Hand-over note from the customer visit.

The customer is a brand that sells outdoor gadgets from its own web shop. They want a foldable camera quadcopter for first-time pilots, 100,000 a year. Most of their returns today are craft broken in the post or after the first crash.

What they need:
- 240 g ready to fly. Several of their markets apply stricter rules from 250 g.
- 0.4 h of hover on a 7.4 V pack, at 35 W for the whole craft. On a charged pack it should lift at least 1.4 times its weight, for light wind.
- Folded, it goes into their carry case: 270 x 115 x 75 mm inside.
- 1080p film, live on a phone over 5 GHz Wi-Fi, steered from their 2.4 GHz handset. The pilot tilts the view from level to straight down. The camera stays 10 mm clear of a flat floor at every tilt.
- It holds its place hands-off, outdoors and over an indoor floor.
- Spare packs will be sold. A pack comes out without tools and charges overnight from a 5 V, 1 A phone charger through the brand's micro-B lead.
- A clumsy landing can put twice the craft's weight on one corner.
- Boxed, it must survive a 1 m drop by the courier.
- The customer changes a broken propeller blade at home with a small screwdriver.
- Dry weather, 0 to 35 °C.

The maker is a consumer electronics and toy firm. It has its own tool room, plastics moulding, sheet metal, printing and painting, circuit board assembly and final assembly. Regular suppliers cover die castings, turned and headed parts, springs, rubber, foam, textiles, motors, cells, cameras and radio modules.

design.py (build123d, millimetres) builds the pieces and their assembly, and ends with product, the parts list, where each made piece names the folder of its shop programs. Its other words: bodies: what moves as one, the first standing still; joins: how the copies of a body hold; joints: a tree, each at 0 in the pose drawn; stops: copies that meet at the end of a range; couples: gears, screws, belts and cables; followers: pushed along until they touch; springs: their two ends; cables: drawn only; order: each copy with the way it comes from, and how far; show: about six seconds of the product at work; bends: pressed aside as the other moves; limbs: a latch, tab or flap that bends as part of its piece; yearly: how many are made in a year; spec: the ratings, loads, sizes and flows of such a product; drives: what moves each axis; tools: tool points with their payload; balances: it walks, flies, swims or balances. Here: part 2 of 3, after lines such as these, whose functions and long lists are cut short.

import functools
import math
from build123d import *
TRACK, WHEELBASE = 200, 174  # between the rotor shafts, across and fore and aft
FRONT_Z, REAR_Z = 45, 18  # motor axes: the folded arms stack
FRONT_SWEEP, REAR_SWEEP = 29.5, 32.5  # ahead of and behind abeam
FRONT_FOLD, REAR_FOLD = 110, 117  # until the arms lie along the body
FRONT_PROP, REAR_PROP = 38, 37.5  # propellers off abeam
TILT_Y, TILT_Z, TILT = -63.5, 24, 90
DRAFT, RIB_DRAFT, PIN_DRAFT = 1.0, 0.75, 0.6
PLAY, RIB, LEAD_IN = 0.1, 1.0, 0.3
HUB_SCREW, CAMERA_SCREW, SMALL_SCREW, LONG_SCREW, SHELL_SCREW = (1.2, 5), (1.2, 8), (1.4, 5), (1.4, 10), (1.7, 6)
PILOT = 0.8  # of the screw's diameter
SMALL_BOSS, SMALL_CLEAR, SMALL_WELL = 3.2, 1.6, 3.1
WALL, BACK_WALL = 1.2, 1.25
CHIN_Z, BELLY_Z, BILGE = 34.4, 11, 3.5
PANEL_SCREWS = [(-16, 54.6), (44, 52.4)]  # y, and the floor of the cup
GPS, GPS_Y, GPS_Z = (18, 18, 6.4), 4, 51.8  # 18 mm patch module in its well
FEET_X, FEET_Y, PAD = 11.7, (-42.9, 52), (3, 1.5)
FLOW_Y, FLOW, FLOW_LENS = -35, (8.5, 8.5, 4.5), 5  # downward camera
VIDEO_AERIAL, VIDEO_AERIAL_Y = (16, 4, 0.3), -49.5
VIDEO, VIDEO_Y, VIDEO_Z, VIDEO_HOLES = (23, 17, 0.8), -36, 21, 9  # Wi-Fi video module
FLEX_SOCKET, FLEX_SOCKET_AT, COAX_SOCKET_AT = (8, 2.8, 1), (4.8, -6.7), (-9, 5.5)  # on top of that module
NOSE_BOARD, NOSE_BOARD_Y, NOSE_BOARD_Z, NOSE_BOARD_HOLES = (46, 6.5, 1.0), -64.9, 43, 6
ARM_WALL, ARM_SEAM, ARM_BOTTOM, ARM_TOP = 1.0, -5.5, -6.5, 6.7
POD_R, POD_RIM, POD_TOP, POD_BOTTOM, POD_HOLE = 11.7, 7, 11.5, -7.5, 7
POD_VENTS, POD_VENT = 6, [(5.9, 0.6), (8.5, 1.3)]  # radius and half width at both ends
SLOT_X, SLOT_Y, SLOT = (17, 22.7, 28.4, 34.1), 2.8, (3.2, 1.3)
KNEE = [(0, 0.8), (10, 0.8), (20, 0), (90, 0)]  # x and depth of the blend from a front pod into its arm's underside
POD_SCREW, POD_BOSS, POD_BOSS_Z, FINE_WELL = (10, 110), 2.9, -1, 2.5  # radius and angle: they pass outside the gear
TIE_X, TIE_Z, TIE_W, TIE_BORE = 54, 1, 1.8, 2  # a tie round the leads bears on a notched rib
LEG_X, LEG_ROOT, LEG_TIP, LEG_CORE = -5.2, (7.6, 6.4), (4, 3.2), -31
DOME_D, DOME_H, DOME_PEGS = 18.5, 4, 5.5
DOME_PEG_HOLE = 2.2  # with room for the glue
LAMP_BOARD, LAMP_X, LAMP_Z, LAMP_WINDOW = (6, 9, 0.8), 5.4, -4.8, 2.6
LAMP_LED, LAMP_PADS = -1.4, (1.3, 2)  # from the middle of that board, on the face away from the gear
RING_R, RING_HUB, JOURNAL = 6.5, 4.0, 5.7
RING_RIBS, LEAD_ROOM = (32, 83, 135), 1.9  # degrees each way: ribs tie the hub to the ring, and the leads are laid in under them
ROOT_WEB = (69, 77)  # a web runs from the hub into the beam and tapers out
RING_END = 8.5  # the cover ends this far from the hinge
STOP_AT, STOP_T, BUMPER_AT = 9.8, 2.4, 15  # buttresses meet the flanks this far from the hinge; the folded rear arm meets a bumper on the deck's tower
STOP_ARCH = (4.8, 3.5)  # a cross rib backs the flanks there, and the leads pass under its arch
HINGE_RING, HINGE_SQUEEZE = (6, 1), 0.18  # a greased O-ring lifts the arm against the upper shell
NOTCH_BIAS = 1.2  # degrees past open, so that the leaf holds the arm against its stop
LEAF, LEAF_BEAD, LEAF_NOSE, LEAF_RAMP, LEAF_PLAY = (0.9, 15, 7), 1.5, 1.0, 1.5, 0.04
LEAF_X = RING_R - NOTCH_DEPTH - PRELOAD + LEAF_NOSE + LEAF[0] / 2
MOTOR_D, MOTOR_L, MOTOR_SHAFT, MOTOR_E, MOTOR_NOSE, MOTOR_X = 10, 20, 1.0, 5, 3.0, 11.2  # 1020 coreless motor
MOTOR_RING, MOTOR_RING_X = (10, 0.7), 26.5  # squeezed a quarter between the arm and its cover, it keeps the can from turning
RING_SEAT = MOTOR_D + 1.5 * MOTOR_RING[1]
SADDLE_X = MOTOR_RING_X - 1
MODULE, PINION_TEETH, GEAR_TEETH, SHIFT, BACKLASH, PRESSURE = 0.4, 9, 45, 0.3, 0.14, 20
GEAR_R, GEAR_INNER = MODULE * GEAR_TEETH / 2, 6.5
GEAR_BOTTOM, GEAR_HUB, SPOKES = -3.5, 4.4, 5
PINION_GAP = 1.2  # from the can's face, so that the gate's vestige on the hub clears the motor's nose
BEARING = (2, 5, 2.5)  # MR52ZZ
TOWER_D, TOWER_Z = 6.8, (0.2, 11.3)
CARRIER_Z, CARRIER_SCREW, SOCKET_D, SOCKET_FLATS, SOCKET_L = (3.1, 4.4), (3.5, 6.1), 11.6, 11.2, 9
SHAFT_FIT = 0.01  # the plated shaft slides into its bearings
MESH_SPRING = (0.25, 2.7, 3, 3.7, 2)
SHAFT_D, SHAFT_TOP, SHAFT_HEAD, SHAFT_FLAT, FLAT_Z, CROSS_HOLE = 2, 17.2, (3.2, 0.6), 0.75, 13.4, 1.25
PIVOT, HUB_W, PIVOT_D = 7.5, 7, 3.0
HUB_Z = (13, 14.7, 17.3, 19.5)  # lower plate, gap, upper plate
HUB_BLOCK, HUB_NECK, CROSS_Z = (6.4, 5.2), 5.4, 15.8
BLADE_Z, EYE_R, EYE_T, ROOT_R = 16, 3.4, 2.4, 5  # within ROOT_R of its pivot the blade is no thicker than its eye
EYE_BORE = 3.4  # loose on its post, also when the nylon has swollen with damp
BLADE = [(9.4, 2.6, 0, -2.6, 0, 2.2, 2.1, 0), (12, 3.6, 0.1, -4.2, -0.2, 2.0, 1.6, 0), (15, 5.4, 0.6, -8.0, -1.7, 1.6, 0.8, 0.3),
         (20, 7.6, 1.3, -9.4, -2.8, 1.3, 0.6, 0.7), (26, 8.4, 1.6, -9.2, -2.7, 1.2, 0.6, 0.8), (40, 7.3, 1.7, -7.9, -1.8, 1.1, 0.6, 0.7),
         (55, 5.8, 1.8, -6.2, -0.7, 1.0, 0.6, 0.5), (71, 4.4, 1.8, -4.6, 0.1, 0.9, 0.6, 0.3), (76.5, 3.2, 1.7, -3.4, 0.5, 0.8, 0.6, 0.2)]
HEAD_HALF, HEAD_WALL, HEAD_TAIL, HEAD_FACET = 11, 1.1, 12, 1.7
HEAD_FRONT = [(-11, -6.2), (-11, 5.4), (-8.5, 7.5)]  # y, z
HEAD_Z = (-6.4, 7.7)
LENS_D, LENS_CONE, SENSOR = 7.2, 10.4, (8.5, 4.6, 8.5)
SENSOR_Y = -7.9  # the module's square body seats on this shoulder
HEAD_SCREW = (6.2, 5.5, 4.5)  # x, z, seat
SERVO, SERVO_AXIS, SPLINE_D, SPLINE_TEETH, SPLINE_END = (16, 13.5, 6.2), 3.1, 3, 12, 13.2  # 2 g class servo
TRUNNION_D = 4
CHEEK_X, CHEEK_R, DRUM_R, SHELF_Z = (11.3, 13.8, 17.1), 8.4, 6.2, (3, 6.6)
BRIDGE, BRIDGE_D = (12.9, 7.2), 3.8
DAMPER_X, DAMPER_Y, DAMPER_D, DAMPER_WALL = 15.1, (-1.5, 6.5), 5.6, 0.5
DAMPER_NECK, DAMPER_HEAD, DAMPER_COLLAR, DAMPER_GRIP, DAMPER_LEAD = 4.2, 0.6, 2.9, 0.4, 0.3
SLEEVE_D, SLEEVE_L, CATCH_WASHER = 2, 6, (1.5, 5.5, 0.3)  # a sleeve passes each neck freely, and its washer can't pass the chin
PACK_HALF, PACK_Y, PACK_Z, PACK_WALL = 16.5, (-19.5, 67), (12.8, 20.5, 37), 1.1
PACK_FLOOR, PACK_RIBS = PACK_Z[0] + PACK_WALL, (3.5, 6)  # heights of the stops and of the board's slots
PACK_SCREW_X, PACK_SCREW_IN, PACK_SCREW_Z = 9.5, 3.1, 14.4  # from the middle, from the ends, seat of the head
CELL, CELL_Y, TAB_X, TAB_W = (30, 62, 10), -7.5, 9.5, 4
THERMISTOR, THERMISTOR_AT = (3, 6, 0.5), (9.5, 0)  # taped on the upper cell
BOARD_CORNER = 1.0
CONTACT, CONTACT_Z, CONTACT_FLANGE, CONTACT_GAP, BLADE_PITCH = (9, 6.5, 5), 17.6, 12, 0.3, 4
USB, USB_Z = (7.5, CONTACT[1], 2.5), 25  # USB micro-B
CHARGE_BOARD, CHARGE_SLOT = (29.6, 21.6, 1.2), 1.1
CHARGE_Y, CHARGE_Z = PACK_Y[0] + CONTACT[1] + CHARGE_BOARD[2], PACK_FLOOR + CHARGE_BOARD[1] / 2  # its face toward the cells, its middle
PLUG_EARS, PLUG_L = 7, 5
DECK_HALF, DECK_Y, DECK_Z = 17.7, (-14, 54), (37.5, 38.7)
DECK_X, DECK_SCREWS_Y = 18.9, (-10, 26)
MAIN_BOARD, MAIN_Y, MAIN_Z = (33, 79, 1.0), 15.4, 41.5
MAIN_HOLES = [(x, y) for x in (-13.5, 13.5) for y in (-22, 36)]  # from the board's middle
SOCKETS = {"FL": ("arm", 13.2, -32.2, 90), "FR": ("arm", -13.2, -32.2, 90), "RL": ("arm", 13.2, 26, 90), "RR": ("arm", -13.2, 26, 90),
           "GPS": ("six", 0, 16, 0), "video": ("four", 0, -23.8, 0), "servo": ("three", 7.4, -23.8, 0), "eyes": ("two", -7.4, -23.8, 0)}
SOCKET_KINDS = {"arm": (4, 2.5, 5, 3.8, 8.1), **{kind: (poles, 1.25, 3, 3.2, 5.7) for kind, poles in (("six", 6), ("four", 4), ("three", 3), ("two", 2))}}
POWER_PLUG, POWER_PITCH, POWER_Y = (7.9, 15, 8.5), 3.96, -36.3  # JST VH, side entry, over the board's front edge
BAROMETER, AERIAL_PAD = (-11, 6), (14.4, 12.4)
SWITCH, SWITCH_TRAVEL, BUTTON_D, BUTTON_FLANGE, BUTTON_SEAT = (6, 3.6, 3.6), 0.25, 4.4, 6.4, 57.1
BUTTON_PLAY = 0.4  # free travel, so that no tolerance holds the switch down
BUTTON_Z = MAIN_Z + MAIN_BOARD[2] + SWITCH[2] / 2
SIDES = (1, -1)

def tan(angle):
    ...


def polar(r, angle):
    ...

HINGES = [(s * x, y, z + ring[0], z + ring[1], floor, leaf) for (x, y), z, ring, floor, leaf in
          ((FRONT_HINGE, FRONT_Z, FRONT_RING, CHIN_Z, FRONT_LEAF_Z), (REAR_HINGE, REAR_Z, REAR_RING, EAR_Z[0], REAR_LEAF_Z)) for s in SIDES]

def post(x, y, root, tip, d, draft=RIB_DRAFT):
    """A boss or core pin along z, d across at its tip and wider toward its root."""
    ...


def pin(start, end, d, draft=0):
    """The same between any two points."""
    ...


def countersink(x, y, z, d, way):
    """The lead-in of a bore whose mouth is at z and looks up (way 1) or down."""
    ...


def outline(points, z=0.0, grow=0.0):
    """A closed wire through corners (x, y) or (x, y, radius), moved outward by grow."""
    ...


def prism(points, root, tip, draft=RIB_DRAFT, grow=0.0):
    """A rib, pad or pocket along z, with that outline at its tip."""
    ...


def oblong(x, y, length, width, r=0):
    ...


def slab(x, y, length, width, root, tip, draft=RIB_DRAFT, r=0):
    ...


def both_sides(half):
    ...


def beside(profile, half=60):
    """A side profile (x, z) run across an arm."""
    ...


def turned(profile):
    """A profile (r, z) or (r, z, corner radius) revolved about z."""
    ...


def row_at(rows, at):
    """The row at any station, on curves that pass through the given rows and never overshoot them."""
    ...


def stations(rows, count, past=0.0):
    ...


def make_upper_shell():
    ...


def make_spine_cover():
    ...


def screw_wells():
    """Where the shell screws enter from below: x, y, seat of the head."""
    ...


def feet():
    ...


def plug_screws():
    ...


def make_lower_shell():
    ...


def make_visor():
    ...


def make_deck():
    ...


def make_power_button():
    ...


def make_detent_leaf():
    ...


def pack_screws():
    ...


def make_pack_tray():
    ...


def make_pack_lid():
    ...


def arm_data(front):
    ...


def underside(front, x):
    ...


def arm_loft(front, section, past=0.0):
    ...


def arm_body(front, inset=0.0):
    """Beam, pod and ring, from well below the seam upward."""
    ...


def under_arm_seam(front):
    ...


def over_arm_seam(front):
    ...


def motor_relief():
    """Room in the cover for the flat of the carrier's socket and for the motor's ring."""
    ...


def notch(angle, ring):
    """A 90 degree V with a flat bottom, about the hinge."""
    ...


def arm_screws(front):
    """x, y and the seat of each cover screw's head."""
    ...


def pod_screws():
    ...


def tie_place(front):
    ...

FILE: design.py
def arm(front):
    _, reach, ring = arm_data(front)
    sweep_, fold = (FRONT_SWEEP, FRONT_FOLD) if front else (REAR_SWEEP, REAR_FOLD)
    notches = [s * a for s in (SIDES[:1] if front else SIDES) for a in (-sweep_ - NOTCH_BIAS, fold - sweep_)]
    with BuildPart() as inside:
        add([post(CARRIER_SCREW[0], s * CARRIER_SCREW[1], POD_TOP, CARRIER_Z[1], SMALL_BOSS) for s in SIDES])
        add([post(x, y, POD_RIM, z + ARM_WALL, SMALL_BOSS) for x, y, z in arm_screws(front)])
        add(post(reach, 0, POD_RIM, ring[0], 2 * RING_HUB - 0.1))
        add([Pos(reach, 0) * Rot(0, 0, s * a) * slab(RING_R - 0.5, 0, 5, RIB, POD_RIM, ring[0] + LEAD_ROOM) for a in RING_RIBS for s in SIDES])
        taper = [(ROOT_WEB[0] - 1, ring[1] - 3), (ROOT_WEB[1], ring[0] + ARM_WALL + PLAY), (reach - RING_END + 0.3, ring[0] + ARM_WALL + PLAY), (reach - RING_END + 1.3, ring[0] + 0.2)]
        web = slab((ROOT_WEB[0] + reach) / 2, 0, reach - ROOT_WEB[0], WALL, POD_RIM, ring[0], PIN_DRAFT)
        add(web & beside([*taper, (reach, taper[-1][1]), (reach, POD_TOP), (taper[0][0], POD_TOP)]))
        add(slab(reach - STOP_AT, 0, WALL, 16, POD_RIM, ring[0] + ARM_WALL + PLAY) - slab(reach - STOP_AT, 0, 4, STOP_ARCH[0], ring[0], ring[0] + STOP_ARCH[1]))
        add(slab(SADDLE_X, 0, RIB, 16, POD_RIM, 2) - pin((0, 0, 0), (40, 0, 0), MOTOR_D + 0.05))  # saddle for the motor's tail
        add(slab(MOTOR_X + MOTOR_L + 0.7, 0, RIB, 2.4, POD_RIM, 2.6))
        add(slab(MOTOR_RING_X, 0, 1.4, 16, POD_RIM, -1.2) - [pin((0, 0, 0), (40, 0, 0), RING_SEAT), slab(MOTOR_RING_X, 0, 4, RING_SEAT - 0.01, -2, 0)])
        add([slab(MOTOR_RING_X + k, s * (MOTOR_D / 2 + 1.6), RIB - 0.1, 3, POD_RIM, -1.4) for s in SIDES for k in SIDES])  # shoulders keep the ring in its place
        add([post(x, y, POD_TOP, POD_BOSS_Z, POD_BOSS) for x, y, _ in pod_screws()])
        x, y, z = tie_place(front)
        add(slab(x + 0.65, y, RIB, 16, POD_RIM, z - 1.5) - slab(x, y, 4, TIE_BORE + 0.2, z - 3, z + 1.2))
        add(arm_body(front, ARM_WALL / 2), mode=Mode.INTERSECT)
    with BuildPart() as part:
        add(arm_body(front))
        add([arm_body(front, ARM_WALL), under_arm_seam(front)], mode=Mode.SUBTRACT)
        add(inside.part)
        holes = [post(0, 0, POD_RIM, POD_TOP + 1, POD_HOLE, 0), post(reach, 0, ring[0] - 1, ring[1] + 1, JOURNAL + PLAY), countersink(reach, 0, ring[0], JOURNAL + PLAY, -1)]
        vent = both_sides([(w, r, 0.3) for r, w in POD_VENT])
        holes += [Rot(0, 0, 360 * k / POD_VENTS) * prism(vent, POD_RIM, POD_TOP + 1, 0) for k in range(POD_VENTS)]
        holes += [slab(x, s * SLOT_Y, *SLOT, ARM_TOP - 1.4, POD_RIM + 0.5, 0, 0.6) for x in SLOT_X for s in SIDES]
        holes += [post(CARRIER_SCREW[0], s * CARRIER_SCREW[1], 0, CARRIER_Z[0] + SMALL_SCREW[1] + 0.6, PILOT * SMALL_SCREW[0] - 0.05, PIN_DRAFT) for s in SIDES]
        holes += [post(x, y, z, z + SMALL_SCREW[1] + 0.6, PILOT * SMALL_SCREW[0] - 0.05, PIN_DRAFT) for x, y, z in arm_screws(front)]
        holes += [post(x, y, POD_BOSS_Z - 1, z + CAMERA_SCREW[1] + 0.6, PILOT * CAMERA_SCREW[0] - 0.05, PIN_DRAFT) for x, y, z in pod_screws()]
        holes += [Pos(reach, 0) * notch(angle, ring) for angle in notches]
        add(holes, mode=Mode.SUBTRACT)
    return part.part


@functools.cache
def make_front_arm_right():
    return arm(True)


def make_front_arm_left():
    with BuildPart() as part:
        add(make_front_arm_right())
        mirror(about=Plane.XZ, mode=Mode.REPLACE)
    return part.part


def make_rear_arm():
    return arm(False)


def leg(grow=0.0, tip=-FRONT_Z):
    """The tapered leg, or with grow below 0 its core."""
    share = (POD_BOTTOM - tip) / (POD_BOTTOM + FRONT_Z)
    low = [a + (b - a) * share for a, b in zip(LEG_ROOT, LEG_TIP)]
    top = POD_BOTTOM + (0.5 if grow == 0 else 2.1)
    return Solid.make_loft([outline(oblong(LEG_X, 0, *LEG_ROOT, 2.8), top, grow), outline(oblong(LEG_X - 0.4 * share, 0, *low, 2.8 - 1.4 * share), tip, grow)], ruled=True)


def cover_dish(inset=0.0, top=ARM_SEAM):
    r = POD_R + (POD_RIM - ARM_SEAM) * tan(DRAFT) - inset
    return turned([(0, POD_BOTTOM + inset), (r - 0.15, POD_BOTTOM + inset, 1.3 - inset), (r, top), (0, top)])


def arm_cover(front):
    rows, reach, _ = arm_data(front)

    def section(x, y0, y1, top, edge):
        z, knee = underside(front, x), front * row_at(KNEE, x)[1]
        return [(y0 + 0.05, z - 0.1 - knee, 0.7), (y1 - 0.05, z - 0.1 - knee, 0.7), (y1 + 0.01, z + ARM_WALL + 0.3), (y0 - 0.01, z + ARM_WALL + 0.3)]

    with BuildPart() as cover:
        add([arm_loft(front, section) - over_arm_seam(front), cover_dish()])
        add([cover_dish(ARM_WALL, ARM_SEAM + 1), slab(reach - RING_END + 10 - PLAY, 0, 20, 30, -10, 10, 0)], mode=Mode.SUBTRACT)
        add(motor_relief(), mode=Mode.SUBTRACT)
        for x, y, z in arm_screws(front):
            add(post(x, y, z - 1, z + ARM_WALL, SMALL_WELL + 2))
            add([post(x, y, z - 3, z, SMALL_WELL), post(x, y, z - 1, z + 2, SMALL_CLEAR, 0)], mode=Mode.SUBTRACT)
        # lips locate it in the arm
        lip = turned([(POD_R - 2.1, POD_BOTTOM + 0.5), (POD_R - 0.6, POD_BOTTOM + 0.5), (POD_R - 0.6, ARM_SEAM), (POD_R - 0.92, ARM_SEAM),
                      (POD_R - 1.0, ARM_SEAM + 1.2), (POD_R - 2.0, ARM_SEAM + 1.2)])
        add(lip & slab(-16.6, 0, 20, 30, -10, 0))
        add([post(x, y, POD_BOTTOM + 0.5, ARM_SEAM, FINE_WELL + 2) & cover_dish(ARM_WALL / 2) for x, y, _ in pod_screws()])
        add([slab(34, s * (row_at(rows, 34)[2] - ARM_WALL - 0.65), 4, RIB, ARM_SEAM - 0.5, ARM_SEAM + 1.2) for s in SIDES])
        add(slab(SADDLE_X, 0, RIB, 5, ARM_SEAM - 0.5, -4.2) - pin((0, 0, 0), (40, 0, 0), MOTOR_D + 0.05))
        add(slab(MOTOR_RING_X, 0, 1.4, 5.6, ARM_SEAM - 0.5, -4.2) - pin((0, 0, 0), (40, 0, 0), RING_SEAT))
        add([slab(LAMP_X - 0.7, s * (LAMP_BOARD[1] / 2 - 0.4), LAMP_BOARD[0] - 1.4, 1.0, POD_BOTTOM + 0.5, LAMP_Z - LAMP_BOARD[2]) for s in SIDES])
        add(post(LAMP_X + LAMP_LED, 0, POD_BOTTOM - 1, ARM_SEAM, LAMP_WINDOW, 0), mode=Mode.SUBTRACT)
        if front:
            foot = leg()
            add(foot.fillet(1, foot.faces().sort_by(Axis.Z)[0].edges()))
            # a thicker floor and two ribs spread a knock on the leg
            brace = [slab(-5.6, 0, 14, 11, POD_BOTTOM + 0.5, ARM_SEAM - 0.1), *(slab(-3, s * (LAMP_BOARD[1] / 2 - 0.4), 18, 1.2, POD_BOTTOM + 0.5, LAMP_Z - LAMP_BOARD[2]) for s in SIDES)]
            add([solid & cover_dish(ARM_WALL / 2) for solid in brace])
            add(leg(-1.2, LEG_CORE), mode=Mode.SUBTRACT)
        else:
            add([post(*polar(DOME_PEGS, a), POD_BOTTOM - 1, ARM_SEAM, DOME_PEG_HOLE, 0) for a in (120, 240)], mode=Mode.SUBTRACT)
        for x, y, z in pod_screws():
            add([post(x, y, z - 2, z, FINE_WELL), post(x, y, z - 1, z + 3, CAMERA_SCREW[0] + 0.2, 0)], mode=Mode.SUBTRACT)
    return cover.part


@functools.cache
def make_front_cover_right():
    return arm_cover(True)


def make_front_cover_left():
    with BuildPart() as part:
        add(make_front_cover_right())
        mirror(about=Plane.XZ, mode=Mode.REPLACE)
    return part.part


def make_rear_cover():
    return arm_cover(False)


def dome(inset=0.0):
    r = DOME_D / 2 - inset
    return turned([(0, inset - DOME_H), (r - 0.6, inset - DOME_H, 2.6 - inset), (r, inset / 4), (0, inset / 4)])


def make_lamp_dome():
    with BuildPart() as lens:
        add(dome())
        add(dome(1.1), mode=Mode.SUBTRACT)
        add([post(*polar(DOME_PEGS, a), 0.6 - DOME_H, 1.4, 1.95) for a in (120, 240)])
        add([post(x, y, -DOME_H, 0, FINE_WELL + 2.2) & dome(0.5) for x, y, _ in pod_screws()])
        add([post(x, y, -DOME_H - 1, 0.1, FINE_WELL) for x, y, _ in pod_screws()], mode=Mode.SUBTRACT)  # the pod screws pass
    return lens.part


# ---------------------------------------------------------------- Rotor drive


def motor_socket(end=MOTOR_X + SOCKET_L):
    """The bore for the can, and the window that the pinion passes."""
    return pin((MOTOR_X, 0, 0), (end, 0, 0), MOTOR_D - 0.04).fuse(pin((MOTOR_X - 1.3, 0, 0), (MOTOR_X + 1, 0, 0), 5.4))


def make_carrier():
    low, high = CARRIER_Z
    with BuildPart() as carrier:
        with BuildSketch(Plane.YZ.offset(MOTOR_X - 1.2)):
            Circle(SOCKET_D / 2)
            Rectangle(SOCKET_D + 1, SOCKET_FLATS, mode=Mode.INTERSECT)
        extrude(amount=SOCKET_L + 1.2)
        face = [(MOTOR_X - 1.2 + abs(z - high + 0.5) * tan(DRAFT), z) for z in (-7, high - 0.5, 7)]
        add([motor_socket(), beside([*face, (0, 7), (0, -7)])], mode=Mode.SUBTRACT)
        with BuildSketch(Plane.XY.offset(low)):
            Polygon((0, -3), (CARRIER_SCREW[0], -CARRIER_SCREW[1]), (MOTOR_X - 0.6, -2.5), (MOTOR_X - 0.6, 2.5), CARRIER_SCREW, (0, 3), align=None)
            with Locations([(CARRIER_SCREW[0], s * CARRIER_SCREW[1]) for s in SIDES]):
                Circle(SMALL_BOSS / 2 + 0.2)
                Circle(SMALL_CLEAR / 2, mode=Mode.SUBTRACT)
        extrude(amount=high - low)
        add([post(0, 0, high - 0.5, z, TOWER_D) for z in TOWER_Z])
        add(slab(6.4, 0, 6.4, 0.9, high - 0.5, high + 1.6))
        seat, (bottom, top), w = BEARING[1] / 2 - 0.015, TOWER_Z, BEARING[2]
        add(turned([(0, bottom), (seat + 0.25, bottom), (seat, bottom + 0.3), (seat, bottom + w), (2.05, bottom + w), (2.1, top - w), (seat, top - w),
                    (seat, top - 0.3), (seat + 0.25, top), (0, top)]), mode=Mode.SUBTRACT)
    return carrier.part


def make_pinion():
    """Straight bevel pinion along z; the apex of its cones is the origin, on the rotor's axis."""
    pitch = MODULE * PINION_TEETH / 2
    base, root, tip = pitch * math.cos(math.radians(PRESSURE)), pitch - (1.25 - SHIFT) * MODULE, pitch + (0.9 + SHIFT) * MODULE
    involute = lambda r: math.degrees(math.sqrt(max((r / base) ** 2 - 1, 0)) - math.acos(min(base / r, 1)))
    half = math.degrees((math.pi * MODULE / 2 + 2 * SHIFT * MODULE * tan(PRESSURE) - BACKLASH / 2) / (2 * pitch)) + involute(pitch)

    def section(z):
        at = lambda r, angle: Vector(*polar(r * z / GEAR_R, angle), z)
        edges = []
        for k in range(PINION_TEETH):
            a = 360 * k / PINION_TEETH
            up, down = ([at(r, a + s * (half - involute(r))) for r in (base, (base + tip) / 2, tip)] for s in (-1, 1))
            feet_ = [at(root, a - half + 1), at(root, a + half - 1), at(root, a + 360 / PINION_TEETH - half + 1)]
            edges += [Edge.make_line(feet_[0], up[0]), Edge.make_three_point_arc(*up), Edge.make_line(up[2], down[2]),
                      Edge.make_three_point_arc(*down[::-1]), Edge.make_line(down[0], feet_[1]), Edge.make_line(feet_[1], feet_[2])]
        return Wire(edges)

    with BuildPart() as pinion:
        add(Solid.make_loft([section(GEAR_INNER), section(GEAR_R + 0.3)], ruled=True))
        add(post(0, 0, GEAR_R + 0.2, MOTOR_X - PINION_GAP, 2.8))
        add(post(0, 0, 0, MOTOR_X, MOTOR_SHAFT - 0.01, 0), mode=Mode.SUBTRACT)
    return pinion.part


def make_crown_gear():
    cone = math.atan2(PINION_TEETH, GEAR_TEETH)
    pitch_z = -MODULE * PINION_TEETH / 2
    tip, root = (pitch_z + depth * MODULE / math.cos(cone) for depth in (0.9 - SHIFT, -1.15 - SHIFT))
    gap = lambda z: (math.pi * MODULE / 2 + 2 * SHIFT * MODULE * tan(PRESSURE) + BACKLASH / 2) / 2 + (z - pitch_z) * math.cos(cone) * tan(PRESSURE)
    ends = [Plane.YZ.offset(f * GEAR_R) * outline([(s * f * gap(z), f * z) for s, z in ((-1, root), (1, root), (1, tip + 0.1), (-1, tip + 0.1))]) for f in (0.68, 1.05)]
    space = Solid.make_loft(ends, ruled=True)
    web, bore = GEAR_BOTTOM + 1.1, SHAFT_D / 2 - 0.025
    with BuildPart() as gear:
        add(turned([(bore + 0.2, GEAR_BOTTOM), (GEAR_R + 0.05, GEAR_BOTTOM), (GEAR_R, tip), (GEAR_INNER, tip * GEAR_INNER / GEAR_R), (GEAR_INNER - 0.1, web),
                    (GEAR_HUB / 2, web), (GEAR_HUB / 2 - 0.1, -0.4), (1.45, -0.4), (1.4, TOWER_Z[0]), (bore, TOWER_Z[0]), (bore, GEAR_BOTTOM + 0.3)]))
        add([Rot(0, 0, 360 * k / GEAR_TEETH) * space for k in range(GEAR_TEETH)], mode=Mode.SUBTRACT)
        window = [(2.9, -1.1, 0.4), (5.3, -2.8, 0.5), (6.0, 0, 5), (5.3, 2.8, 0.5), (2.9, 1.1, 0.4)]
        add([Rot(0, 0, 360 * k / SPOKES) * prism(window, GEAR_BOTTOM - 1, 0, 0) for k in range(SPOKES)], mode=Mode.SUBTRACT)
    return gear.part


def make_rotor_shaft():
    r, (head, thick) = (SHAFT_D - SHAFT_FIT) / 2, SHAFT_HEAD
    with BuildPart() as shaft:
        add(turned([(0, GEAR_BOTTOM - thick), (head / 2, GEAR_BOTTOM - thick, 0.25), (head / 2, GEAR_BOTTOM), (r, GEAR_BOTTOM),
                    (r, SHAFT_TOP - 0.2), (r - 0.2, SHAFT_TOP), (0, SHAFT_TOP)]))
        with Locations((0, -SHAFT_FLAT, FLAT_Z)):
            Box(4, 1, 6, align=(Align.CENTER, Align.MAX, Align.MIN), mode=Mode.SUBTRACT)
        with Locations(Plane.XZ.offset(2) * Pos(0, CROSS_Z)):
            Hole(CROSS_HOLE / 2)
    return shaft.part


def make_mesh_spring():
    wire, outer, _, _, fitted = MESH_SPRING
    with BuildPart() as spring:
        Cylinder(outer / 2, fitted, align=(Align.CENTER, Align.CENTER, Align.MIN))
        Hole(outer / 2 - wire)
    return spring.part


# ---------------------------------------------------------------- Propeller


def hub_plate(root, tip):
    return slab(0, 0, 2 * PIVOT + HUB_W, HUB_W, root, tip, DRAFT, HUB_W / 2 - 0.05)


def cross_hole(start=-HUB_BLOCK[1]):
    return pin((0, start, CROSS_Z), (0, HUB_BLOCK[1] / 2 + 0.3, CROSS_Z), PILOT * HUB_SCREW[0])


def make_hub_lower():
    neck, pocket = TOWER_Z[1] + 3 * PLAY, MESH_SPRING[1] + 0.2
    with BuildPart() as hub:
        add(hub_plate(HUB_Z[1], HUB_Z[0]))
        add(slab(0, 0, *HUB_BLOCK, HUB_Z[1] - 0.5, HUB_Z[2], RIB_DRAFT, 0.8))
        add(turned([(0, neck), (HUB_NECK / 2 - 0.2, neck), (HUB_NECK / 2, HUB_Z[0] + 0.2), (0, HUB_Z[0] + 0.2)]))
        bore = post(0, 0, neck - 1, HUB_Z[3], SHAFT_D + 0.05, 0) - slab(0, -SHAFT_FLAT - 1.03, 4, 2, FLAT_Z + 0.1, HUB_Z[3], 0)  # D bore for the shaft's flat
        holes = [bore, cross_hole(), post(0, 0, neck - 1, TOWER_Z[1] + MESH_SPRING[-1], pocket), countersink(0, 0, neck, pocket, -1)]
        for s in SIDES:
            holes += [post(s * PIVOT, 0, HUB_Z[0] - 1, HUB_Z[2], SMALL_CLEAR, 0), post(s * PIVOT, 0, HUB_Z[2], HUB_Z[1] - 0.6, PIVOT_D + 0.05, 0)]
        add(holes, mode=Mode.SUBTRACT)
    return hub.part


def make_hub_upper():
    with BuildPart() as hub:
        add(hub_plate(HUB_Z[2], HUB_Z[3]))
        fillet(hub.faces().sort_by(Axis.Z)[-1].edges(), 0.5)
        with BuildSketch(Plane.XY.offset(HUB_Z[3])):
            SlotCenterToCenter(2 * PIVOT, HUB_W - 2.2)
            Circle(1.9, mode=Mode.SUBTRACT)
            Rectangle(2 * PIVOT + HUB_W, 0.8, mode=Mode.SUBTRACT)
            with Locations([(x, 0) for x in (-4.6, 0, 4.6)]):
                Rectangle(0.8, HUB_W, mode=Mode.SUBTRACT)
            with Locations([(s * PIVOT, 0) for s in SIDES]):
                Circle(1.3, mode=Mode.SUBTRACT)
        extrude(amount=-0.7, mode=Mode.SUBTRACT)
        add([post(s * PIVOT, 0, HUB_Z[2] + 0.3, HUB_Z[1] - 0.6, PIVOT_D - 0.05) for s in SIDES])
        add([post(s * PIVOT, 0, HUB_Z[0], HUB_Z[0] + SMALL_SCREW[1] + 0.55, PILOT * SMALL_SCREW[0], 0) for s in SIDES], mode=Mode.SUBTRACT)
    return hub.part


def blade_rows():
    return [row_at(BLADE, r) for r in stations(BLADE, 28)]


def blade_section(r, lead_y, lead_z, trail_y, trail_z, thick, land, camber):
    y, z = (lead_y + trail_y) / 2, (lead_z + trail_z) / 2 + camber
    top, bottom = ([Vector(r - PIVOT, lead_y, lead_z + s * land / 2), Vector(r - PIVOT, y, z + s * thick / 2), Vector(r - PIVOT, trail_y, trail_z + s * land / 2)] for s in SIDES)
    return Wire([Edge.make_spline(top, parameters=[0, 1, 2]), Edge.make_line(top[2], bottom[2]), Edge.make_spline(bottom[::-1], parameters=[0, 1, 2]), Edge.make_line(bottom[0], top[0])])


@functools.cache
def make_blade_ccw():
    """About its pivot; the leading edge is at +y."""
    with BuildPart() as blade:
        add(Solid.make_loft([blade_section(*row) for row in blade_rows()]))
        add([post(0, 0, s * EYE_T, s * (EYE_T / 2 - 0.05), 2 * ROOT_R, 45) for s in SIDES], mode=Mode.SUBTRACT)
        Cylinder(EYE_R, EYE_T)
        Cylinder(EYE_BORE / 2, EYE_T, mode=Mode.SUBTRACT)
    return blade.part


def make_blade_cw():
    with BuildPart() as blade:
        add(make_blade_ccw())
        mirror(about=Plane.XZ, mode=Mode.REPLACE)
    return blade.part


# ---------------------------------------------------------------- Camera


def head_section(y, low, high, inset, narrow=0.0):
    return Plane.XZ.offset(-y) * outline(oblong(0, (low + high) / 2, 2 * (HEAD_HALF - narrow), high - low, 1.9), 0, -inset)


def head_front(inset=0.0):
    (face_y, low), (_, brow), (top_y, top) = HEAD_FRONT
    return Solid.make_loft([head_section(face_y + inset, low, brow + inset / 2, inset, HEAD_FACET - inset / 4), head_section(top_y + inset / 2, low - 0.05, top, inset, 0.15),
                            head_section(inset, *HEAD_Z, inset)], ruled=True)


def head_back(inset=0.0):
    tail = SERVO[2] / 2 + HEAD_WALL + PLAY
    return Solid.make_loft([head_section(-inset, *HEAD_Z, inset), head_section(4 - inset / 3, HEAD_Z[0] + 0.2, HEAD_Z[1] - 0.2, inset, 0.07),
                            head_section(HEAD_TAIL - 0.5 - inset, -tail - 0.3, tail + 0.3, inset, 0.2)], ruled=True)


def half_trunnion(side):
    return pin((-HEAD_HALF + 0.5, 0, 0), (-CHEEK_X[1] + 0.3, 0, 0), TRUNNION_D - PLAY) & slab(0, side * 5, 40, 10, -5, 5, 0)


def serration(root, tip, play=0.0):
    return prism([polar(SPLINE_D / 2 + play - 0.3 * (k % 2), 180 * k / SPLINE_TEETH) for k in range(2 * SPLINE_TEETH)], root, tip, 0)


def spline_way():
    return pin((HEAD_HALF - 2, 0, 0), (HEAD_HALF + 1, 0, 0), SPLINE_D + 0.5)


def make_camera_front():
    face_y, (x, z, seat) = HEAD_FRONT[0][0], HEAD_SCREW
    with BuildPart() as front:
        add([head_front(), half_trunnion(-1)])
        add(head_front(HEAD_WALL), mode=Mode.SUBTRACT)
        inside = [pin((s * x, face_y, z), (s * x, 0, z), SMALL_BOSS - 0.2, RIB_DRAFT) for s in SIDES]
        # ribs on all four sides clock the module's square body, and the lens boss is its shoulder
        side = SENSOR[0] / 2 + 0.07
        inside += [Plane.XZ * slab(s * (side + RIB / 2), 0, RIB, 2 * HEAD_HALF, -face_y, SERVO_AXIS + PLAY, PIN_DRAFT) for s in SIDES]
        inside += [Plane.XZ * slab(u, s * (side + 2), RIB, 4, -face_y, SERVO_AXIS + 1, PIN_DRAFT) for s in SIDES for u in (-2.2, 2.2)]
        inside += [pin((0, face_y, 0), (0, SENSOR_Y, 0), LENS_CONE + 1, RIB_DRAFT)]
        add([solid & head_front(HEAD_WALL / 2) for solid in inside])
        lens = turned([(0, -face_y + 0.1), (LENS_CONE / 2, -face_y + 0.1), (LENS_D / 2 + 0.05, -face_y - 0.9), (LENS_D / 2 + 0.05, 7), (0, 7)])
        add([Plane.XZ * lens, spline_way()], mode=Mode.SUBTRACT)
        add([pin((s * x, 1, z), (s * x, seat - CAMERA_SCREW[1] - 0.8, z), PILOT * CAMERA_SCREW[0]) for s in SIDES], mode=Mode.SUBTRACT)
    return front.part


def make_camera_back():
    x, z, seat = HEAD_SCREW
    with BuildPart() as rear:
        add([head_back(), half_trunnion(1)])
        add(head_back(HEAD_WALL), mode=Mode.SUBTRACT)
        inside = [Plane.XZ * slab(s * (x + 1), SERVO[2] / 2 + 3.25, 7, 6, -HEAD_TAIL, 0, RIB_DRAFT, 1) for s in SIDES]
        # ribs key the servo's case
        inside += [Plane.XZ * slab(u, s * (SERVO[2] / 2 + 3.25), RIB, 6, -HEAD_TAIL, -0.5) for u, s in ((-3, -1), (6, -1))]
        inside += [Plane.XZ * slab(HEAD_HALF - HEAD_WALL - 0.25 - SERVO[0] - 0.75, -3, RIB, 7, -HEAD_TAIL, -2)]
        add([solid & head_back(HEAD_WALL / 2) for solid in inside])
        holes = [spline_way(), Plane.XZ * slab(0, 6.4, 4.6, 6, -HEAD_TAIL - 1, -seat, RIB_DRAFT, 1)]
        for s in SIDES:
            holes += [Plane.XZ * slab(s * x, z + 1.75, 2.5, 6, -HEAD_TAIL - 1, -seat, RIB_DRAFT, 1.2), pin((s * x, -1, z), (s * x, seat + 1, z), CAMERA_SCREW[0] + 0.2)]
        add(holes, mode=Mode.SUBTRACT)
    return rear.part


def damper_seats():
    top = SHELF_Z[1]
    tip = top + SLEEVE_L + CATCH_WASHER[2] - LONG_SCREW[1] - 0.5
    return [post(DAMPER_X, y, top + 6, top, DAMPER_D + 0.4, DRAFT).fuse(post(DAMPER_X, y, top + 1, tip, PILOT * LONG_SCREW[0], 0)) for y in DAMPER_Y]


def cheek(driven):
    """Drawn on the left side, +x."""
    inner, step, outer = CHEEK_X
    along_x = Plane.YZ
    with BuildPart() as part:
        add(along_x * turned([(0, inner), (CHEEK_R, inner), (CHEEK_R - 0.1, step, 0.6), (DRUM_R + 0.1, step), (DRUM_R, outer, 1.3), (0, outer)]))
        add(along_x * turned([(2.9, inner - 1), (CHEEK_R - 1, inner - 1), (CHEEK_R - 1.1, step - 1), (DRUM_R - 0.9, step - 1), (DRUM_R - 1, outer - 1), (3, outer - 1)]), mode=Mode.SUBTRACT)
        shelf = [(DAMPER_Y[0] - 1.9, SHELF_Z[0] - 1.4, 0.6), (DAMPER_Y[1] + 1.9, SHELF_Z[0] - 1.4, 0.6), (DAMPER_Y[1] + 1.9, SHELF_Z[1], 0.3), (DAMPER_Y[0] - 1.9, SHELF_Z[1], 1.2)]
        add(along_x * prism(shelf, step - 0.6, outer - 0.4, RIB_DRAFT, -0.05))
        stay = [(7.7, 1.0), (8.8, 1.0), (BRIDGE[0] + 2.3, BRIDGE[1] - 2, 2), (BRIDGE[0] + 2.3, BRIDGE[1] + 2.3, 2.2), (BRIDGE[0] - 2.3, BRIDGE[1] + 2.3, 1), (BRIDGE[0] - 3.2, SHELF_Z[1]), (4.6, SHELF_Z[1])]
        add(along_x * prism(stay, inner, step - 0.3, DRAFT))
        if driven:  # the bridge ties the cheeks together, and a socket grips the servo's spline
            add(along_x * post(*BRIDGE, inner + 0.5, -inner - 0.8, BRIDGE_D - 0.4))
            holes = [post(*BRIDGE, -inner - 2, -step + SMALL_SCREW[1] + 1, PILOT * SMALL_SCREW[0], 0), serration(inner - 1, SPLINE_END, 0.02),
                     post(0, 0, inner, outer, HUB_SCREW[0] + 0.2, 0), post(0, 0, outer + 1, step + 0.9, 2.6)]
        else:
            holes = [post(*BRIDGE, inner - 1, inner + 0.8, BRIDGE_D - 0.25, 0), post(*BRIDGE, inner, outer, SMALL_CLEAR, 0), post(0, 0, inner - 1, outer - 1.2, TRUNNION_D + 0.05)]
        add([along_x * hole for hole in holes] + damper_seats(), mode=Mode.SUBTRACT)
    return part.part


def make_cheek_left():
    return cheek(True)


def make_cheek_right():
    with BuildPart() as part:
        add(cheek(False))
        mirror(about=Plane.YZ, mode=Mode.REPLACE)
    return part.part


def make_damper():
    """z = 0 is the chin's underside. The neck is buttoned into the chin, and the collar at the foot grips the sleeve."""
    foot, r, neck, bore, t = TILT_Z + SHELF_Z[1] - CHIN_Z, DAMPER_D / 2, DAMPER_NECK / 2, (SLEEVE_D - DAMPER_GRIP) / 2, DAMPER_WALL
    collar, top = foot + 0.8, WALL + DAMPER_HEAD
    with BuildPart() as damper:
        add(turned([(bore, foot), (DAMPER_COLLAR / 2, foot), (DAMPER_COLLAR / 2, collar), (r, collar + 0.2, 0.7), (r, 0, 0.5), (neck, 0), (neck, WALL), (neck + t, WALL), (neck + 0.1, top),
                    (neck - t, top), (neck - t, -t), (r - t, -t, 0.2), (r - t, collar + 0.15 + t, 0.2), (bore + DAMPER_LEAD, collar + t), (bore, collar + t - DAMPER_LEAD)]))
    return damper.part


# ---------------------------------------------------------------- Boards, bare


def board(size, holes=()):
    with BuildPart() as part:
        with BuildSketch():
            RectangleRounded(*size[:2], BOARD_CORNER)
            if holes:
                with Locations(*holes):
                    Circle(SMALL_CLEAR / 2, mode=Mode.SUBTRACT)
        extrude(amount=size[2])
    return part.part

def make_main_board():
    return board(MAIN_BOARD, MAIN_HOLES)


def make_nose_board():
    return board(NOSE_BOARD, [(s * NOSE_BOARD_HOLES, 0) for s in SIDES])


def make_lamp_board():
    return board(LAMP_BOARD)


def make_charge_board():
    return board(CHARGE_BOARD)


# ---------------------------------------------------------------- Bought parts


def make_screw(d, length):
    with BuildPart() as screw:
        add(turned([(0, -length), (0.1 * d, -length), (d / 2, 0.8 * d - length), (d / 2, 0), (0.95 * d, 0), (0.95 * d, 0.48 * d), (0.66 * d, 0.83 * d), (0, 0.83 * d)]))
        with Locations((0, 0, 0.83 * d)), PolarLocations(0, 2, angular_range=180):
            Box(d, 0.25 * d, d, mode=Mode.SUBTRACT)
    return screw.part


def make_motor_can():
    with BuildPart() as can:
        Cylinder(MOTOR_D / 2, MOTOR_L, align=(Align.CENTER, Align.CENTER, Align.MAX))
        chamfer(can.edges().group_by(Axis.Z)[-1], 0.3)
        Cylinder(MOTOR_NOSE / 2, 1)
        with Locations((0, 0, -MOTOR_L)):
            Cylinder(MOTOR_D / 2 - 0.5, 0.8, mode=Mode.SUBTRACT)
        with Locations((0, 0, 0.5)):
            Hole(MOTOR_SHAFT / 2 + 0.03, MOTOR_L - 1.5)
    return can.part


def make_motor_shaft():
    with BuildPart() as shaft:
        with Locations((0, 0, MOTOR_E - 0.4)):
            Cylinder(MOTOR_SHAFT / 2, MOTOR_E + MOTOR_L - 3, align=(Align.CENTER, Align.CENTER, Align.MAX))
        chamfer(shaft.edges().group_by(Axis.Z)[-1], 0.1)
        add(prism([polar(MOTOR_SHAFT / 2 + (0.04 if k % 2 else -0.06), 22.5 * k) for k in range(16)], 1.4, MOTOR_E - 1, 0))  # straight knurl
    return shaft.part


def ball_row(r):
    pitch, middle = (BEARING[0] + BEARING[1]) / 4, BEARING[2] / 2
    return turned([(pitch - r, middle), (pitch, middle - r), (pitch + r, middle), (pitch, middle + r)])


def make_bearing_inner():
    with BuildPart() as ring:
        add(turned([(BEARING[0] / 2, 0), (1.55, 0), (1.55, BEARING[2]), (BEARING[0] / 2, BEARING[2])]))
        chamfer(ring.edges().filter_by(GeomType.CIRCLE).group_by(SortBy.RADIUS)[0], 0.1)
        add(ball_row(0.53), mode=Mode.SUBTRACT)
    return ring.part


def make_bearing_outer():
    with BuildPart() as ring:
        add(turned([(1.6, 0), (BEARING[1] / 2, 0), (BEARING[1] / 2, BEARING[2]), (1.6, BEARING[2])]))
        chamfer(ring.edges().filter_by(GeomType.CIRCLE).group_by(SortBy.RADIUS)[-1], 0.1)
        add(ball_row(0.5))
    return ring.part


def make_o_ring(bore, cord):
    with BuildPart() as ring:
        Torus((bore + cord) / 2, cord / 2)
    return ring.part


def make_damper_sleeve():
    with BuildPart() as sleeve:
        Cylinder(SLEEVE_D / 2, SLEEVE_L, align=(Align.CENTER, Align.CENTER, Align.MIN))
        Hole((LONG_SCREW[0] + PLAY) / 2)
    return sleeve.part


def make_catch_washer():
    with BuildPart() as washer:
        Cylinder(CATCH_WASHER[1] / 2, CATCH_WASHER[2], align=(Align.CENTER, Align.CENTER, Align.MIN))
        Hole(CATCH_WASHER[0] / 2)
    return washer.part


def make_pad():
    with BuildPart() as pad:
        Cone(0.85 * PAD[0] / 2, PAD[0] / 2, PAD[1], align=(Align.CENTER, Align.CENTER, Align.MAX))
    return pad.part


def make_cell():
    with BuildPart() as cell:
        Box(*CELL, align=(Align.CENTER, Align.MIN, Align.MIN))
        fillet(cell.edges().filter_by(Axis.Y), 2.5)
    return cell.part


def make_thermistor():
    with BuildPart() as film:
        Box(*THERMISTOR, align=(Align.CENTER, Align.CENTER, Align.MIN))
    return film.part


def make_usb_socket():
    with BuildPart() as socket:
        with BuildSketch(Plane.XZ):
            RectangleRounded(USB[0], USB[2], 0.6)
        extrude(amount=-USB[1])
        with BuildSketch(Plane.XZ):
            RectangleRounded(6.9, 1.85, 0.35)  # USB micro-B mouth and tongue
            with Locations((0, 0.35)):
                Rectangle(5, 0.6, mode=Mode.SUBTRACT)
        extrude(amount=-3.5, mode=Mode.SUBTRACT)
    return socket.part


def contact_blades(grow=0.0):
    return [slab(s * BLADE_PITCH / 2, 1.9, 0.6 + grow, 5.2 + grow, 1 - grow, 4 + grow, 0) for s in SIDES]


def make_pack_socket():
    with BuildPart() as socket:
        Box(*CONTACT, align=(Align.CENTER, Align.MIN, Align.MIN))
        add(slab(0, PACK_WALL + 0.6, CONTACT_FLANGE, 1, 0, CONTACT[2], 0))  # the flange takes the pull of unplugging to the pack's wall
        add(contact_blades(0.04), mode=Mode.SUBTRACT)
    return socket.part


def make_pack_plug():
    y = -CONTACT_GAP - PLUG_L / 2
    with BuildPart() as plug:
        add([slab(0, y, CONTACT[0], PLUG_L, 0, CONTACT[2], 0), slab(0, y, 2 * PLUG_EARS + 3.6, 3.6, 0, 1.2, 0, 1.7), *contact_blades()])
        add([post(s * PLUG_EARS, y, -1, 2, SMALL_CLEAR, 0) for s in SIDES], mode=Mode.SUBTRACT)
    return plug.part


def make_gps_module():
    with BuildPart() as module:
        add([slab(0, 0, *GPS[:2], 0, 2.4, 0), slab(0, 0, GPS[0] - 1, GPS[1] - 1, 2.4, GPS[2], 0, 2)])
    return module.part


def make_video_module():
    with BuildPart() as module:
        add(board(VIDEO, [(s * VIDEO_HOLES, 0) for s in SIDES]))
        add(slab(0, 1, 13, 12, VIDEO[2], VIDEO[2] + 2.2, 0, 0.5))
        add([slab(s * FLEX_SOCKET_AT[0], FLEX_SOCKET_AT[1], *FLEX_SOCKET[:2], VIDEO[2], VIDEO[2] + FLEX_SOCKET[2], 0) for s in SIDES])
        add(post(*COAX_SOCKET_AT, VIDEO[2], VIDEO[2] + 2.2, 2, 0))  # U.FL
    return module.part


def make_flow_camera():
    with BuildPart() as camera:
        Box(*FLOW, align=(Align.CENTER, Align.CENTER, Align.MIN))
        Cylinder(FLOW_LENS / 2, 2 * WALL - 0.4)
    return camera.part


def make_camera_module():
    front = HEAD_FRONT[0][0]
    with BuildPart() as camera:
        add(slab(0, SENSOR_Y + SENSOR[1] / 2, SENSOR[0], SENSOR[1], -SENSOR[2] / 2, SENSOR[2] / 2, 0))
        add(Plane.XZ * turned([(0, 7), (LENS_D / 2, 7), (LENS_D / 2, -front - 0.7), (2.6, -front - 0.7), (2.3, -front - 1.2), (1.2, -front - 0.6, 2), (0, -front - 0.6)]))
    return camera.part


SERVO_TOP = HEAD_HALF - HEAD_WALL - 0.25


def make_servo_case():
    with BuildPart() as case:
        with Locations((SERVO_TOP, -SERVO_AXIS, 0)):
            Box(*SERVO, align=(Align.MAX, Align.MIN, Align.CENTER))
        fillet(case.edges(), 0.5)
        add(pin((SERVO_TOP - 3, 0, 0), (SERVO_TOP + 1, 0, 0), SPLINE_D + 0.06), mode=Mode.SUBTRACT)
    return case.part


def make_servo_output():
    with BuildPart() as output:
        add([pin((SERVO_TOP - 2.9, 0, 0), (SERVO_TOP + 1, 0, 0), SPLINE_D), Plane.YZ * serration(SERVO_TOP + 1, SPLINE_END)])
        add(pin((SERVO_TOP - 1, 0, 0), (SPLINE_END, 0, 0), PILOT * HUB_SCREW[0]), mode=Mode.SUBTRACT)
    return output.part


def make_switch_case():
    with BuildPart() as case:
        Box(*SWITCH, align=(Align.CENTER, Align.MAX, Align.CENTER))
        add(pin((0, -1 - SWITCH_TRAVEL, 0), (0, 1, 0), 2.06), mode=Mode.SUBTRACT)
    return case.part


def make_switch_plunger():
    with BuildPart() as plunger:
        add(pin((0, -1, 0), (0, BUTTON_SEAT - BUTTON_PLAY - 0.9 - MAIN_Y - MAIN_BOARD[1] / 2, 0), 2))
    return plunger.part


def make_socket(kind):
    poles, pitch, ends, width, height = SOCKET_KINDS[kind]
    length = (poles - 1) * pitch + ends
    with BuildPart() as socket:
        add([slab(0, 0, length, width, 0, height - 1.5, 0), slab(0, 0, length - 1, width - 1, height - 1.5, height, 0)])
        add(slab(0, width / 2, pitch, 1, 1, height, 0), mode=Mode.SUBTRACT)
    return socket.part


def make_power_plug():
    width, length, height = POWER_PLUG
    with BuildPart() as plug:
        add([slab(0, -length / 2, width, length, 0, height - 1.5, 0), slab(0, -length / 2 - 1, POWER_PITCH, length - 4, height - 1.5, height, 0)])
    return plug.part


def make_radio_aerial():
    """A quarter wave at 2.4 GHz."""
    with BuildPart() as aerial:
        with BuildLine(Plane.YZ):
            FilletPolyline((0, 0), (0, 5), (-27, 5), radius=2)
        with BuildSketch():
            Circle(0.4)
        sweep()
    return aerial.part


def make_video_aerial():
    with BuildPart() as aerial:
        Box(*VIDEO_AERIAL, align=(Align.CENTER, Align.CENTER, Align.MIN))
    return aerial.part


def make_cable_tie():
    with BuildPart() as tie:
        with BuildSketch(Plane.YZ):
            Circle(TIE_BORE / 2 + 0.8)
            with Locations((TIE_BORE / 2 + 1, 0)):
                Rectangle(1.8, 2.6)
            Circle(TIE_BORE / 2, mode=Mode.SUBTRACT)
        extrude(amount=-TIE_W)
    return tie.part


def make_barometer_foam():
    with BuildPart() as foam:
        add(slab(0, 0, 5.4, 5.4, 0, 3.5, 0))
        add(slab(0, 0, 3.4, 3.4, 0, 1.6, 0), mode=Mode.SUBTRACT)
    return foam.part


# ---------------------------------------------------------------- Places

CORNERS = ("FL", "FR", "RL", "RR")
SIDE = dict(zip(CORNERS, SIDES * 2))
IS_FRONT = {c: c[0] == "F" for c in CORNERS}
SPIN = {"FL": 1, "FR": -1, "RL": -1, "RR": 1}  # 1: anticlockwise from above; the reaction presses each arm against its open stop
POD_AT = {c: (SIDE[c] * TRACK / 2, -WHEELBASE / 2, FRONT_Z) if IS_FRONT[c] else (SIDE[c] * TRACK / 2, WHEELBASE / 2, REAR_Z) for c in CORNERS}
HEADING = {"FL": 180 - FRONT_SWEEP, "FR": FRONT_SWEEP, "RL": 180 + REAR_SWEEP, "RR": -REAR_SWEEP}  # from pod to hinge
AZIMUTH = {"FL": FRONT_PROP, "FR": -FRONT_PROP, "RL": 180 - REAR_PROP, "RR": 180 + REAR_PROP}
ARM_AT = {c: Pos(POD_AT[c]) * Rot(0, 0, HEADING[c]) for c in CORNERS}
ROTOR_AT = {c: Pos(POD_AT[c]) * Rot(0, 0, AZIMUTH[c]) for c in CORNERS}
MIRRORED = {c: -1 if c == "FL" else 1 for c in CORNERS}
UPWARD = Rot(180, 0, 0)  # a screw that is driven from below
MOTOR_AT = Pos(MOTOR_X, 0, 0) * Rot(0, -90, 0)
CAMERA_AT = Pos(0, TILT_Y, TILT_Z)
MAIN_TOP = MAIN_Z + MAIN_BOARD[2]
SWITCH_AT = Pos(0, MAIN_Y + MAIN_BOARD[1] / 2, BUTTON_Z)
CELL_TOP, SHELF_TOP = PACK_FLOOR + 2 * CELL[2], TILT_Z + SHELF_Z[1]
CHARGE_AT, CONTACT_AT = Pos(0, CHARGE_Y, CHARGE_Z) * Rot(90, 0, 0), Pos(0, PACK_Y[0], CONTACT_Z)


def blade_places(spin):
    return [ROTOR_AT[c] * Rot(0, 0, turn) * Pos(PIVOT, 0, BLADE_Z) for c in CORNERS if SPIN[c] == spin for turn in (0, 180)]


def socket_places(kind):
    return [Pos(x, MAIN_Y + y, MAIN_TOP) * Rot(0, 0, turn) for k, x, y, turn in SOCKETS.values() if k == kind]


if __name__ == "__main__":
    hub_screw, camera_screw, small_screw, long_screw, shell_screw = (make_screw(*size) for size in (HUB_SCREW, CAMERA_SCREW, SMALL_SCREW, LONG_SCREW, SHELL_SCREW))
    rear_arm, rear_cover, lamp_dome, lamp_board, leaf = make_rear_arm(), make_rear_cover(), make_lamp_dome(), make_lamp_board(), make_detent_leaf()
    carrier, pinion, gear, shaft = make_carrier(), make_pinion(), make_crown_gear(), make_rotor_shaft()
    can, motor_shaft, inner_ring, outer_ring = make_motor_can(), make_motor_shaft(), make_bearing_inner(), make_bearing_outer()
    hub_lower, hub_upper, blade_cw, blade_ccw = make_hub_lower(), make_hub_upper(), make_blade_cw(), make_blade_ccw()
    damper, pad, cell, arm_plug, tie = make_damper(), make_pad(), make_cell(), make_socket("arm"), make_cable_tie()
    hinge_ring, motor_ring, sleeve = make_o_ring(*HINGE_RING), make_o_ring(*MOTOR_RING), make_damper_sleeve()
    mesh_spring, washer = make_mesh_spring(), make_catch_washer()
    bearings = [ARM_AT[c] * Pos(0, 0, z) for c in CORNERS for z in (TOWER_Z[0], TOWER_Z[1] - BEARING[2])]
    dampers = [Pos(s * DAMPER_X, TILT_Y + y) for s in SIDES for y in DAMPER_Y]
    assembly = Compound(children=[
        Location() * make_lower_shell(),  # Lower shell-1
        Location() * make_upper_shell(),  # Upper shell-1
        Location() * make_spine_cover(),  # Spine cover-1
        Location() * make_visor(),  # Visor-1
        Location() * make_deck(),  # Deck-1
        Pos(0, BUTTON_SEAT - BUTTON_PLAY, BUTTON_Z) * Rot(-90, 0, 0) * make_power_button(),  # Power button-1
        *[Pos(x - math.copysign(LEAF_X, x), y, z + LEAF[2] / 2) * Rot(0, 0, 180 * (x < 0)) * leaf for x, y, _, _, _, z in HINGES],  # Detent leaf
        *[Pos(x, y, z - (HINGE_RING[1] - HINGE_SQUEEZE) / 2) * hinge_ring for x, y, z, _, _, _ in HINGES],  # Hinge ring
        *[Pos(x, y, PAD[1]) * pad for x, y in feet()],  # Pad
        ARM_AT["FL"] * make_front_arm_left(),  # Front arm left-1
        ARM_AT["FR"] * make_front_arm_right(),  # Front arm right-1
        ARM_AT["FL"] * make_front_cover_left(),  # Front cover left-1
        ARM_AT["FR"] * make_front_cover_right(),  # Front cover right-1
        *[ARM_AT[c] * rear_arm for c in CORNERS[2:]],  # Rear arm
        *[ARM_AT[c] * rear_cover for c in CORNERS[2:]],  # Rear cover
        *[ARM_AT[c] * Pos(0, 0, POD_BOTTOM) * lamp_dome for c in CORNERS[2:]],  # Lamp dome
        *[ARM_AT[c] * Pos(LAMP_X, 0, LAMP_Z) * UPWARD * lamp_board for c in CORNERS],  # Lamp board
        *[ARM_AT[c] * Pos(x, MIRRORED[c] * y, z) * tie for c in CORNERS for x, y, z in [tie_place(IS_FRONT[c])]],  # Cable tie
        *[ARM_AT[c] * carrier for c in CORNERS],  # Carrier
        *[ARM_AT[c] * MOTOR_AT * can for c in CORNERS],  # Motor can
        *[ARM_AT[c] * Pos(MOTOR_RING_X, 0, 0) * Rot(0, 90, 0) * motor_ring for c in CORNERS],  # Motor ring
        *[ARM_AT[c] * MOTOR_AT * motor_shaft for c in CORNERS],  # Motor shaft
        *[ARM_AT[c] * Rot(0, 90, 0) * pinion for c in CORNERS],  # Pinion
        *[ARM_AT[c] * gear for c in CORNERS],  # Crown gear
        *[ROTOR_AT[c] * shaft for c in CORNERS],  # Rotor shaft
        *[place * outer_ring for place in bearings],  # Bearing outer
        *[place * inner_ring for place in bearings],  # Bearing inner
        *[ROTOR_AT[c] * Pos(0, 0, TOWER_Z[1]) * mesh_spring for c in CORNERS],  # Mesh spring
        *[ROTOR_AT[c] * hub_lower for c in CORNERS],  # Hub lower
        *[ROTOR_AT[c] * hub_upper for c in CORNERS],  # Hub upper
        *[place * blade_cw for place in blade_places(-1)],  # Blade CW
        *[place * blade_ccw for place in blade_places(1)],  # Blade CCW
        CAMERA_AT * make_camera_front(),  # Camera front-1
        CAMERA_AT * make_camera_back(),  # Camera back-1
        CAMERA_AT * make_camera_module(),  # Camera module-1
        CAMERA_AT * make_servo_case(),  # Servo case-1
        CAMERA_AT * make_servo_output(),  # Servo output-1
        CAMERA_AT * make_cheek_left(),  # Cheek left-1
        CAMERA_AT * make_cheek_right(),  # Cheek right-1
        *[place * Pos(0, 0, CHIN_Z) * damper for place in dampers],  # Damper
        *[place * Pos(0, 0, SHELF_TOP) * sleeve for place in dampers],  # Damper sleeve
        *[place * Pos(0, 0, SHELF_TOP + SLEEVE_L) * washer for place in dampers],  # Catch washer
        Pos(0, MAIN_Y, MAIN_Z) * make_main_board(),  # Main board-1
        *[place * arm_plug for place in socket_places("arm")],  # Arm plug
        socket_places("six")[0] * make_socket("six"),  # GPS plug-1
        socket_places("four")[0] * make_socket("four"),  # Video plug-1
        socket_places("three")[0] * make_socket("three"),  # Servo plug-1
        socket_places("two")[0] * make_socket("two"),  # Eye plug-1
        Pos(0, MAIN_Y + POWER_Y, MAIN_TOP) * make_power_plug(),  # Power plug-1
        Pos(BAROMETER[0], MAIN_Y + BAROMETER[1], MAIN_TOP) * make_barometer_foam(),  # Barometer foam-1
        Pos(AERIAL_PAD[0], MAIN_Y + AERIAL_PAD[1], MAIN_TOP) * make_radio_aerial(),  # Radio aerial-1
        Pos(0, VIDEO_AERIAL_Y, CHIN_Z + WALL) * make_video_aerial(),  # Video aerial-1
        SWITCH_AT * make_switch_case(),  # Switch case-1
        SWITCH_AT * make_switch_plunger(),  # Switch plunger-1
        Pos(0, NOSE_BOARD_Y, NOSE_BOARD_Z) * Rot(90, 0, 0) * make_nose_board(),  # Nose board-1
        Pos(0, GPS_Y, GPS_Z) * make_gps_module(),  # GPS module-1
        Pos(0, VIDEO_Y, VIDEO_Z) * make_video_module(),  # Video module-1
        Pos(0, FLOW_Y, BELLY_Z + WALL) * make_flow_camera(),  # Flow camera-1
        CONTACT_AT * make_pack_plug(),  # Pack plug-1
        Location() * make_pack_tray(),  # Pack tray-1
        Location() * make_pack_lid(),  # Pack lid-1
        *[Pos(0, CELL_Y, PACK_FLOOR + k * CELL[2]) * cell for k in range(2)],  # Cell
        CHARGE_AT * make_charge_board(),  # Charge board-1
        CONTACT_AT * make_pack_socket(),  # Pack socket-1
        Pos(0, PACK_Y[0], USB_Z) * make_usb_socket(),  # USB socket-1
        Pos(*THERMISTOR_AT, CELL_TOP) * make_thermistor(),  # Thermistor-1
        *[Pos(x, y, PACK_SCREW_Z) * UPWARD * small_screw for x, y, _ in pack_screws()],  # Pack screw
        *[Pos(x, y, z) * UPWARD * shell_screw for x, y, z in screw_wells()],  # Shell screw
        *[Pos(s * DECK_X, y, DECK_Z[1]) * shell_screw for s in SIDES for y in DECK_SCREWS_Y],  # Deck screw
        *[Pos(x, MAIN_Y + y, MAIN_TOP) * small_screw for x, y in MAIN_HOLES],  # Board screw
        *[Pos(s * VIDEO_HOLES, VIDEO_Y, VIDEO_Z + VIDEO[2]) * small_screw for s in SIDES],  # Video screw
        *[Pos(x, y, CONTACT_Z + 1.2) * small_screw for x, y in plug_screws()],  # Plug screw
        *[Pos(s * NOSE_BOARD_HOLES, NOSE_BOARD_Y, NOSE_BOARD_Z) * Rot(-90, 0, 0) * small_screw for s in SIDES],  # Visor screw
        *[Pos(0, y, z - BACK_WALL) * UPWARD * small_screw for y, z in PANEL_SCREWS],  # Spine screw
        *[ARM_AT[c] * Pos(CARRIER_SCREW[0], s * CARRIER_SCREW[1], CARRIER_Z[0]) * UPWARD * small_screw for c in CORNERS for s in SIDES],  # Carrier screw
        *[ARM_AT[c] * Pos(x, MIRRORED[c] * y, z) * UPWARD * small_screw for c in CORNERS for x, y, z in arm_screws(IS_FRONT[c])],  # Cover screw
        *[ARM_AT[c] * Pos(at) * UPWARD * camera_screw for c in CORNERS for at in pod_screws()],  # Pod screw
        *[ROTOR_AT[c] * Pos(s * PIVOT, 0, HUB_Z[0]) * UPWARD * small_screw for c in CORNERS for s in SIDES],  # Pivot screw
        *[ROTOR_AT[c] * Pos(0, -HUB_BLOCK[1] / 2 - 0.02, CROSS_Z) * Rot(90, 0, 0) * hub_screw for c in CORNERS],  # Cross screw
        *[CAMERA_AT * Pos(s * HEAD_SCREW[0], HEAD_SCREW[2], HEAD_SCREW[1]) * Rot(-90, 0, 0) * camera_screw for s in SIDES],  # Camera screw
        CAMERA_AT * Pos(CHEEK_X[1] + 0.9, 0, 0) * Rot(0, 90, 0) * hub_screw,  # Spline screw-1
        CAMERA_AT * Pos(0.3 - CHEEK_X[1], *BRIDGE) * Rot(0, -90, 0) * small_screw,  # Bridge screw-1
        *[place * Pos(0, 0, SHELF_TOP + SLEEVE_L + CATCH_WASHER[2]) * long_screw for place in dampers],  # Damper screw
    ])


# ---------------------------------------------------------------- Product

GREY, BLACK, WHITE = "#c6c7c9 plastic", "#1c1c1e plastic", "white plastic"
UP, DOWN, AFT, AHEAD = [0, 0, 1], [0, 0, -1], [0, 1, 0], [0, -1, 0]
MOTOR = "coreless motor 10 x 20, knurled shaft 1, 7.4 V, 2.4 A, 54000 rpm, 0.95 ohm"
BALL_BEARING = "ball bearing MR52ZZ 2 x 5 x 2.5"
TILT_SERVO = "hobby servo 2 g class, plastic gears, potentiometer, 5 V, 0.02 N m"
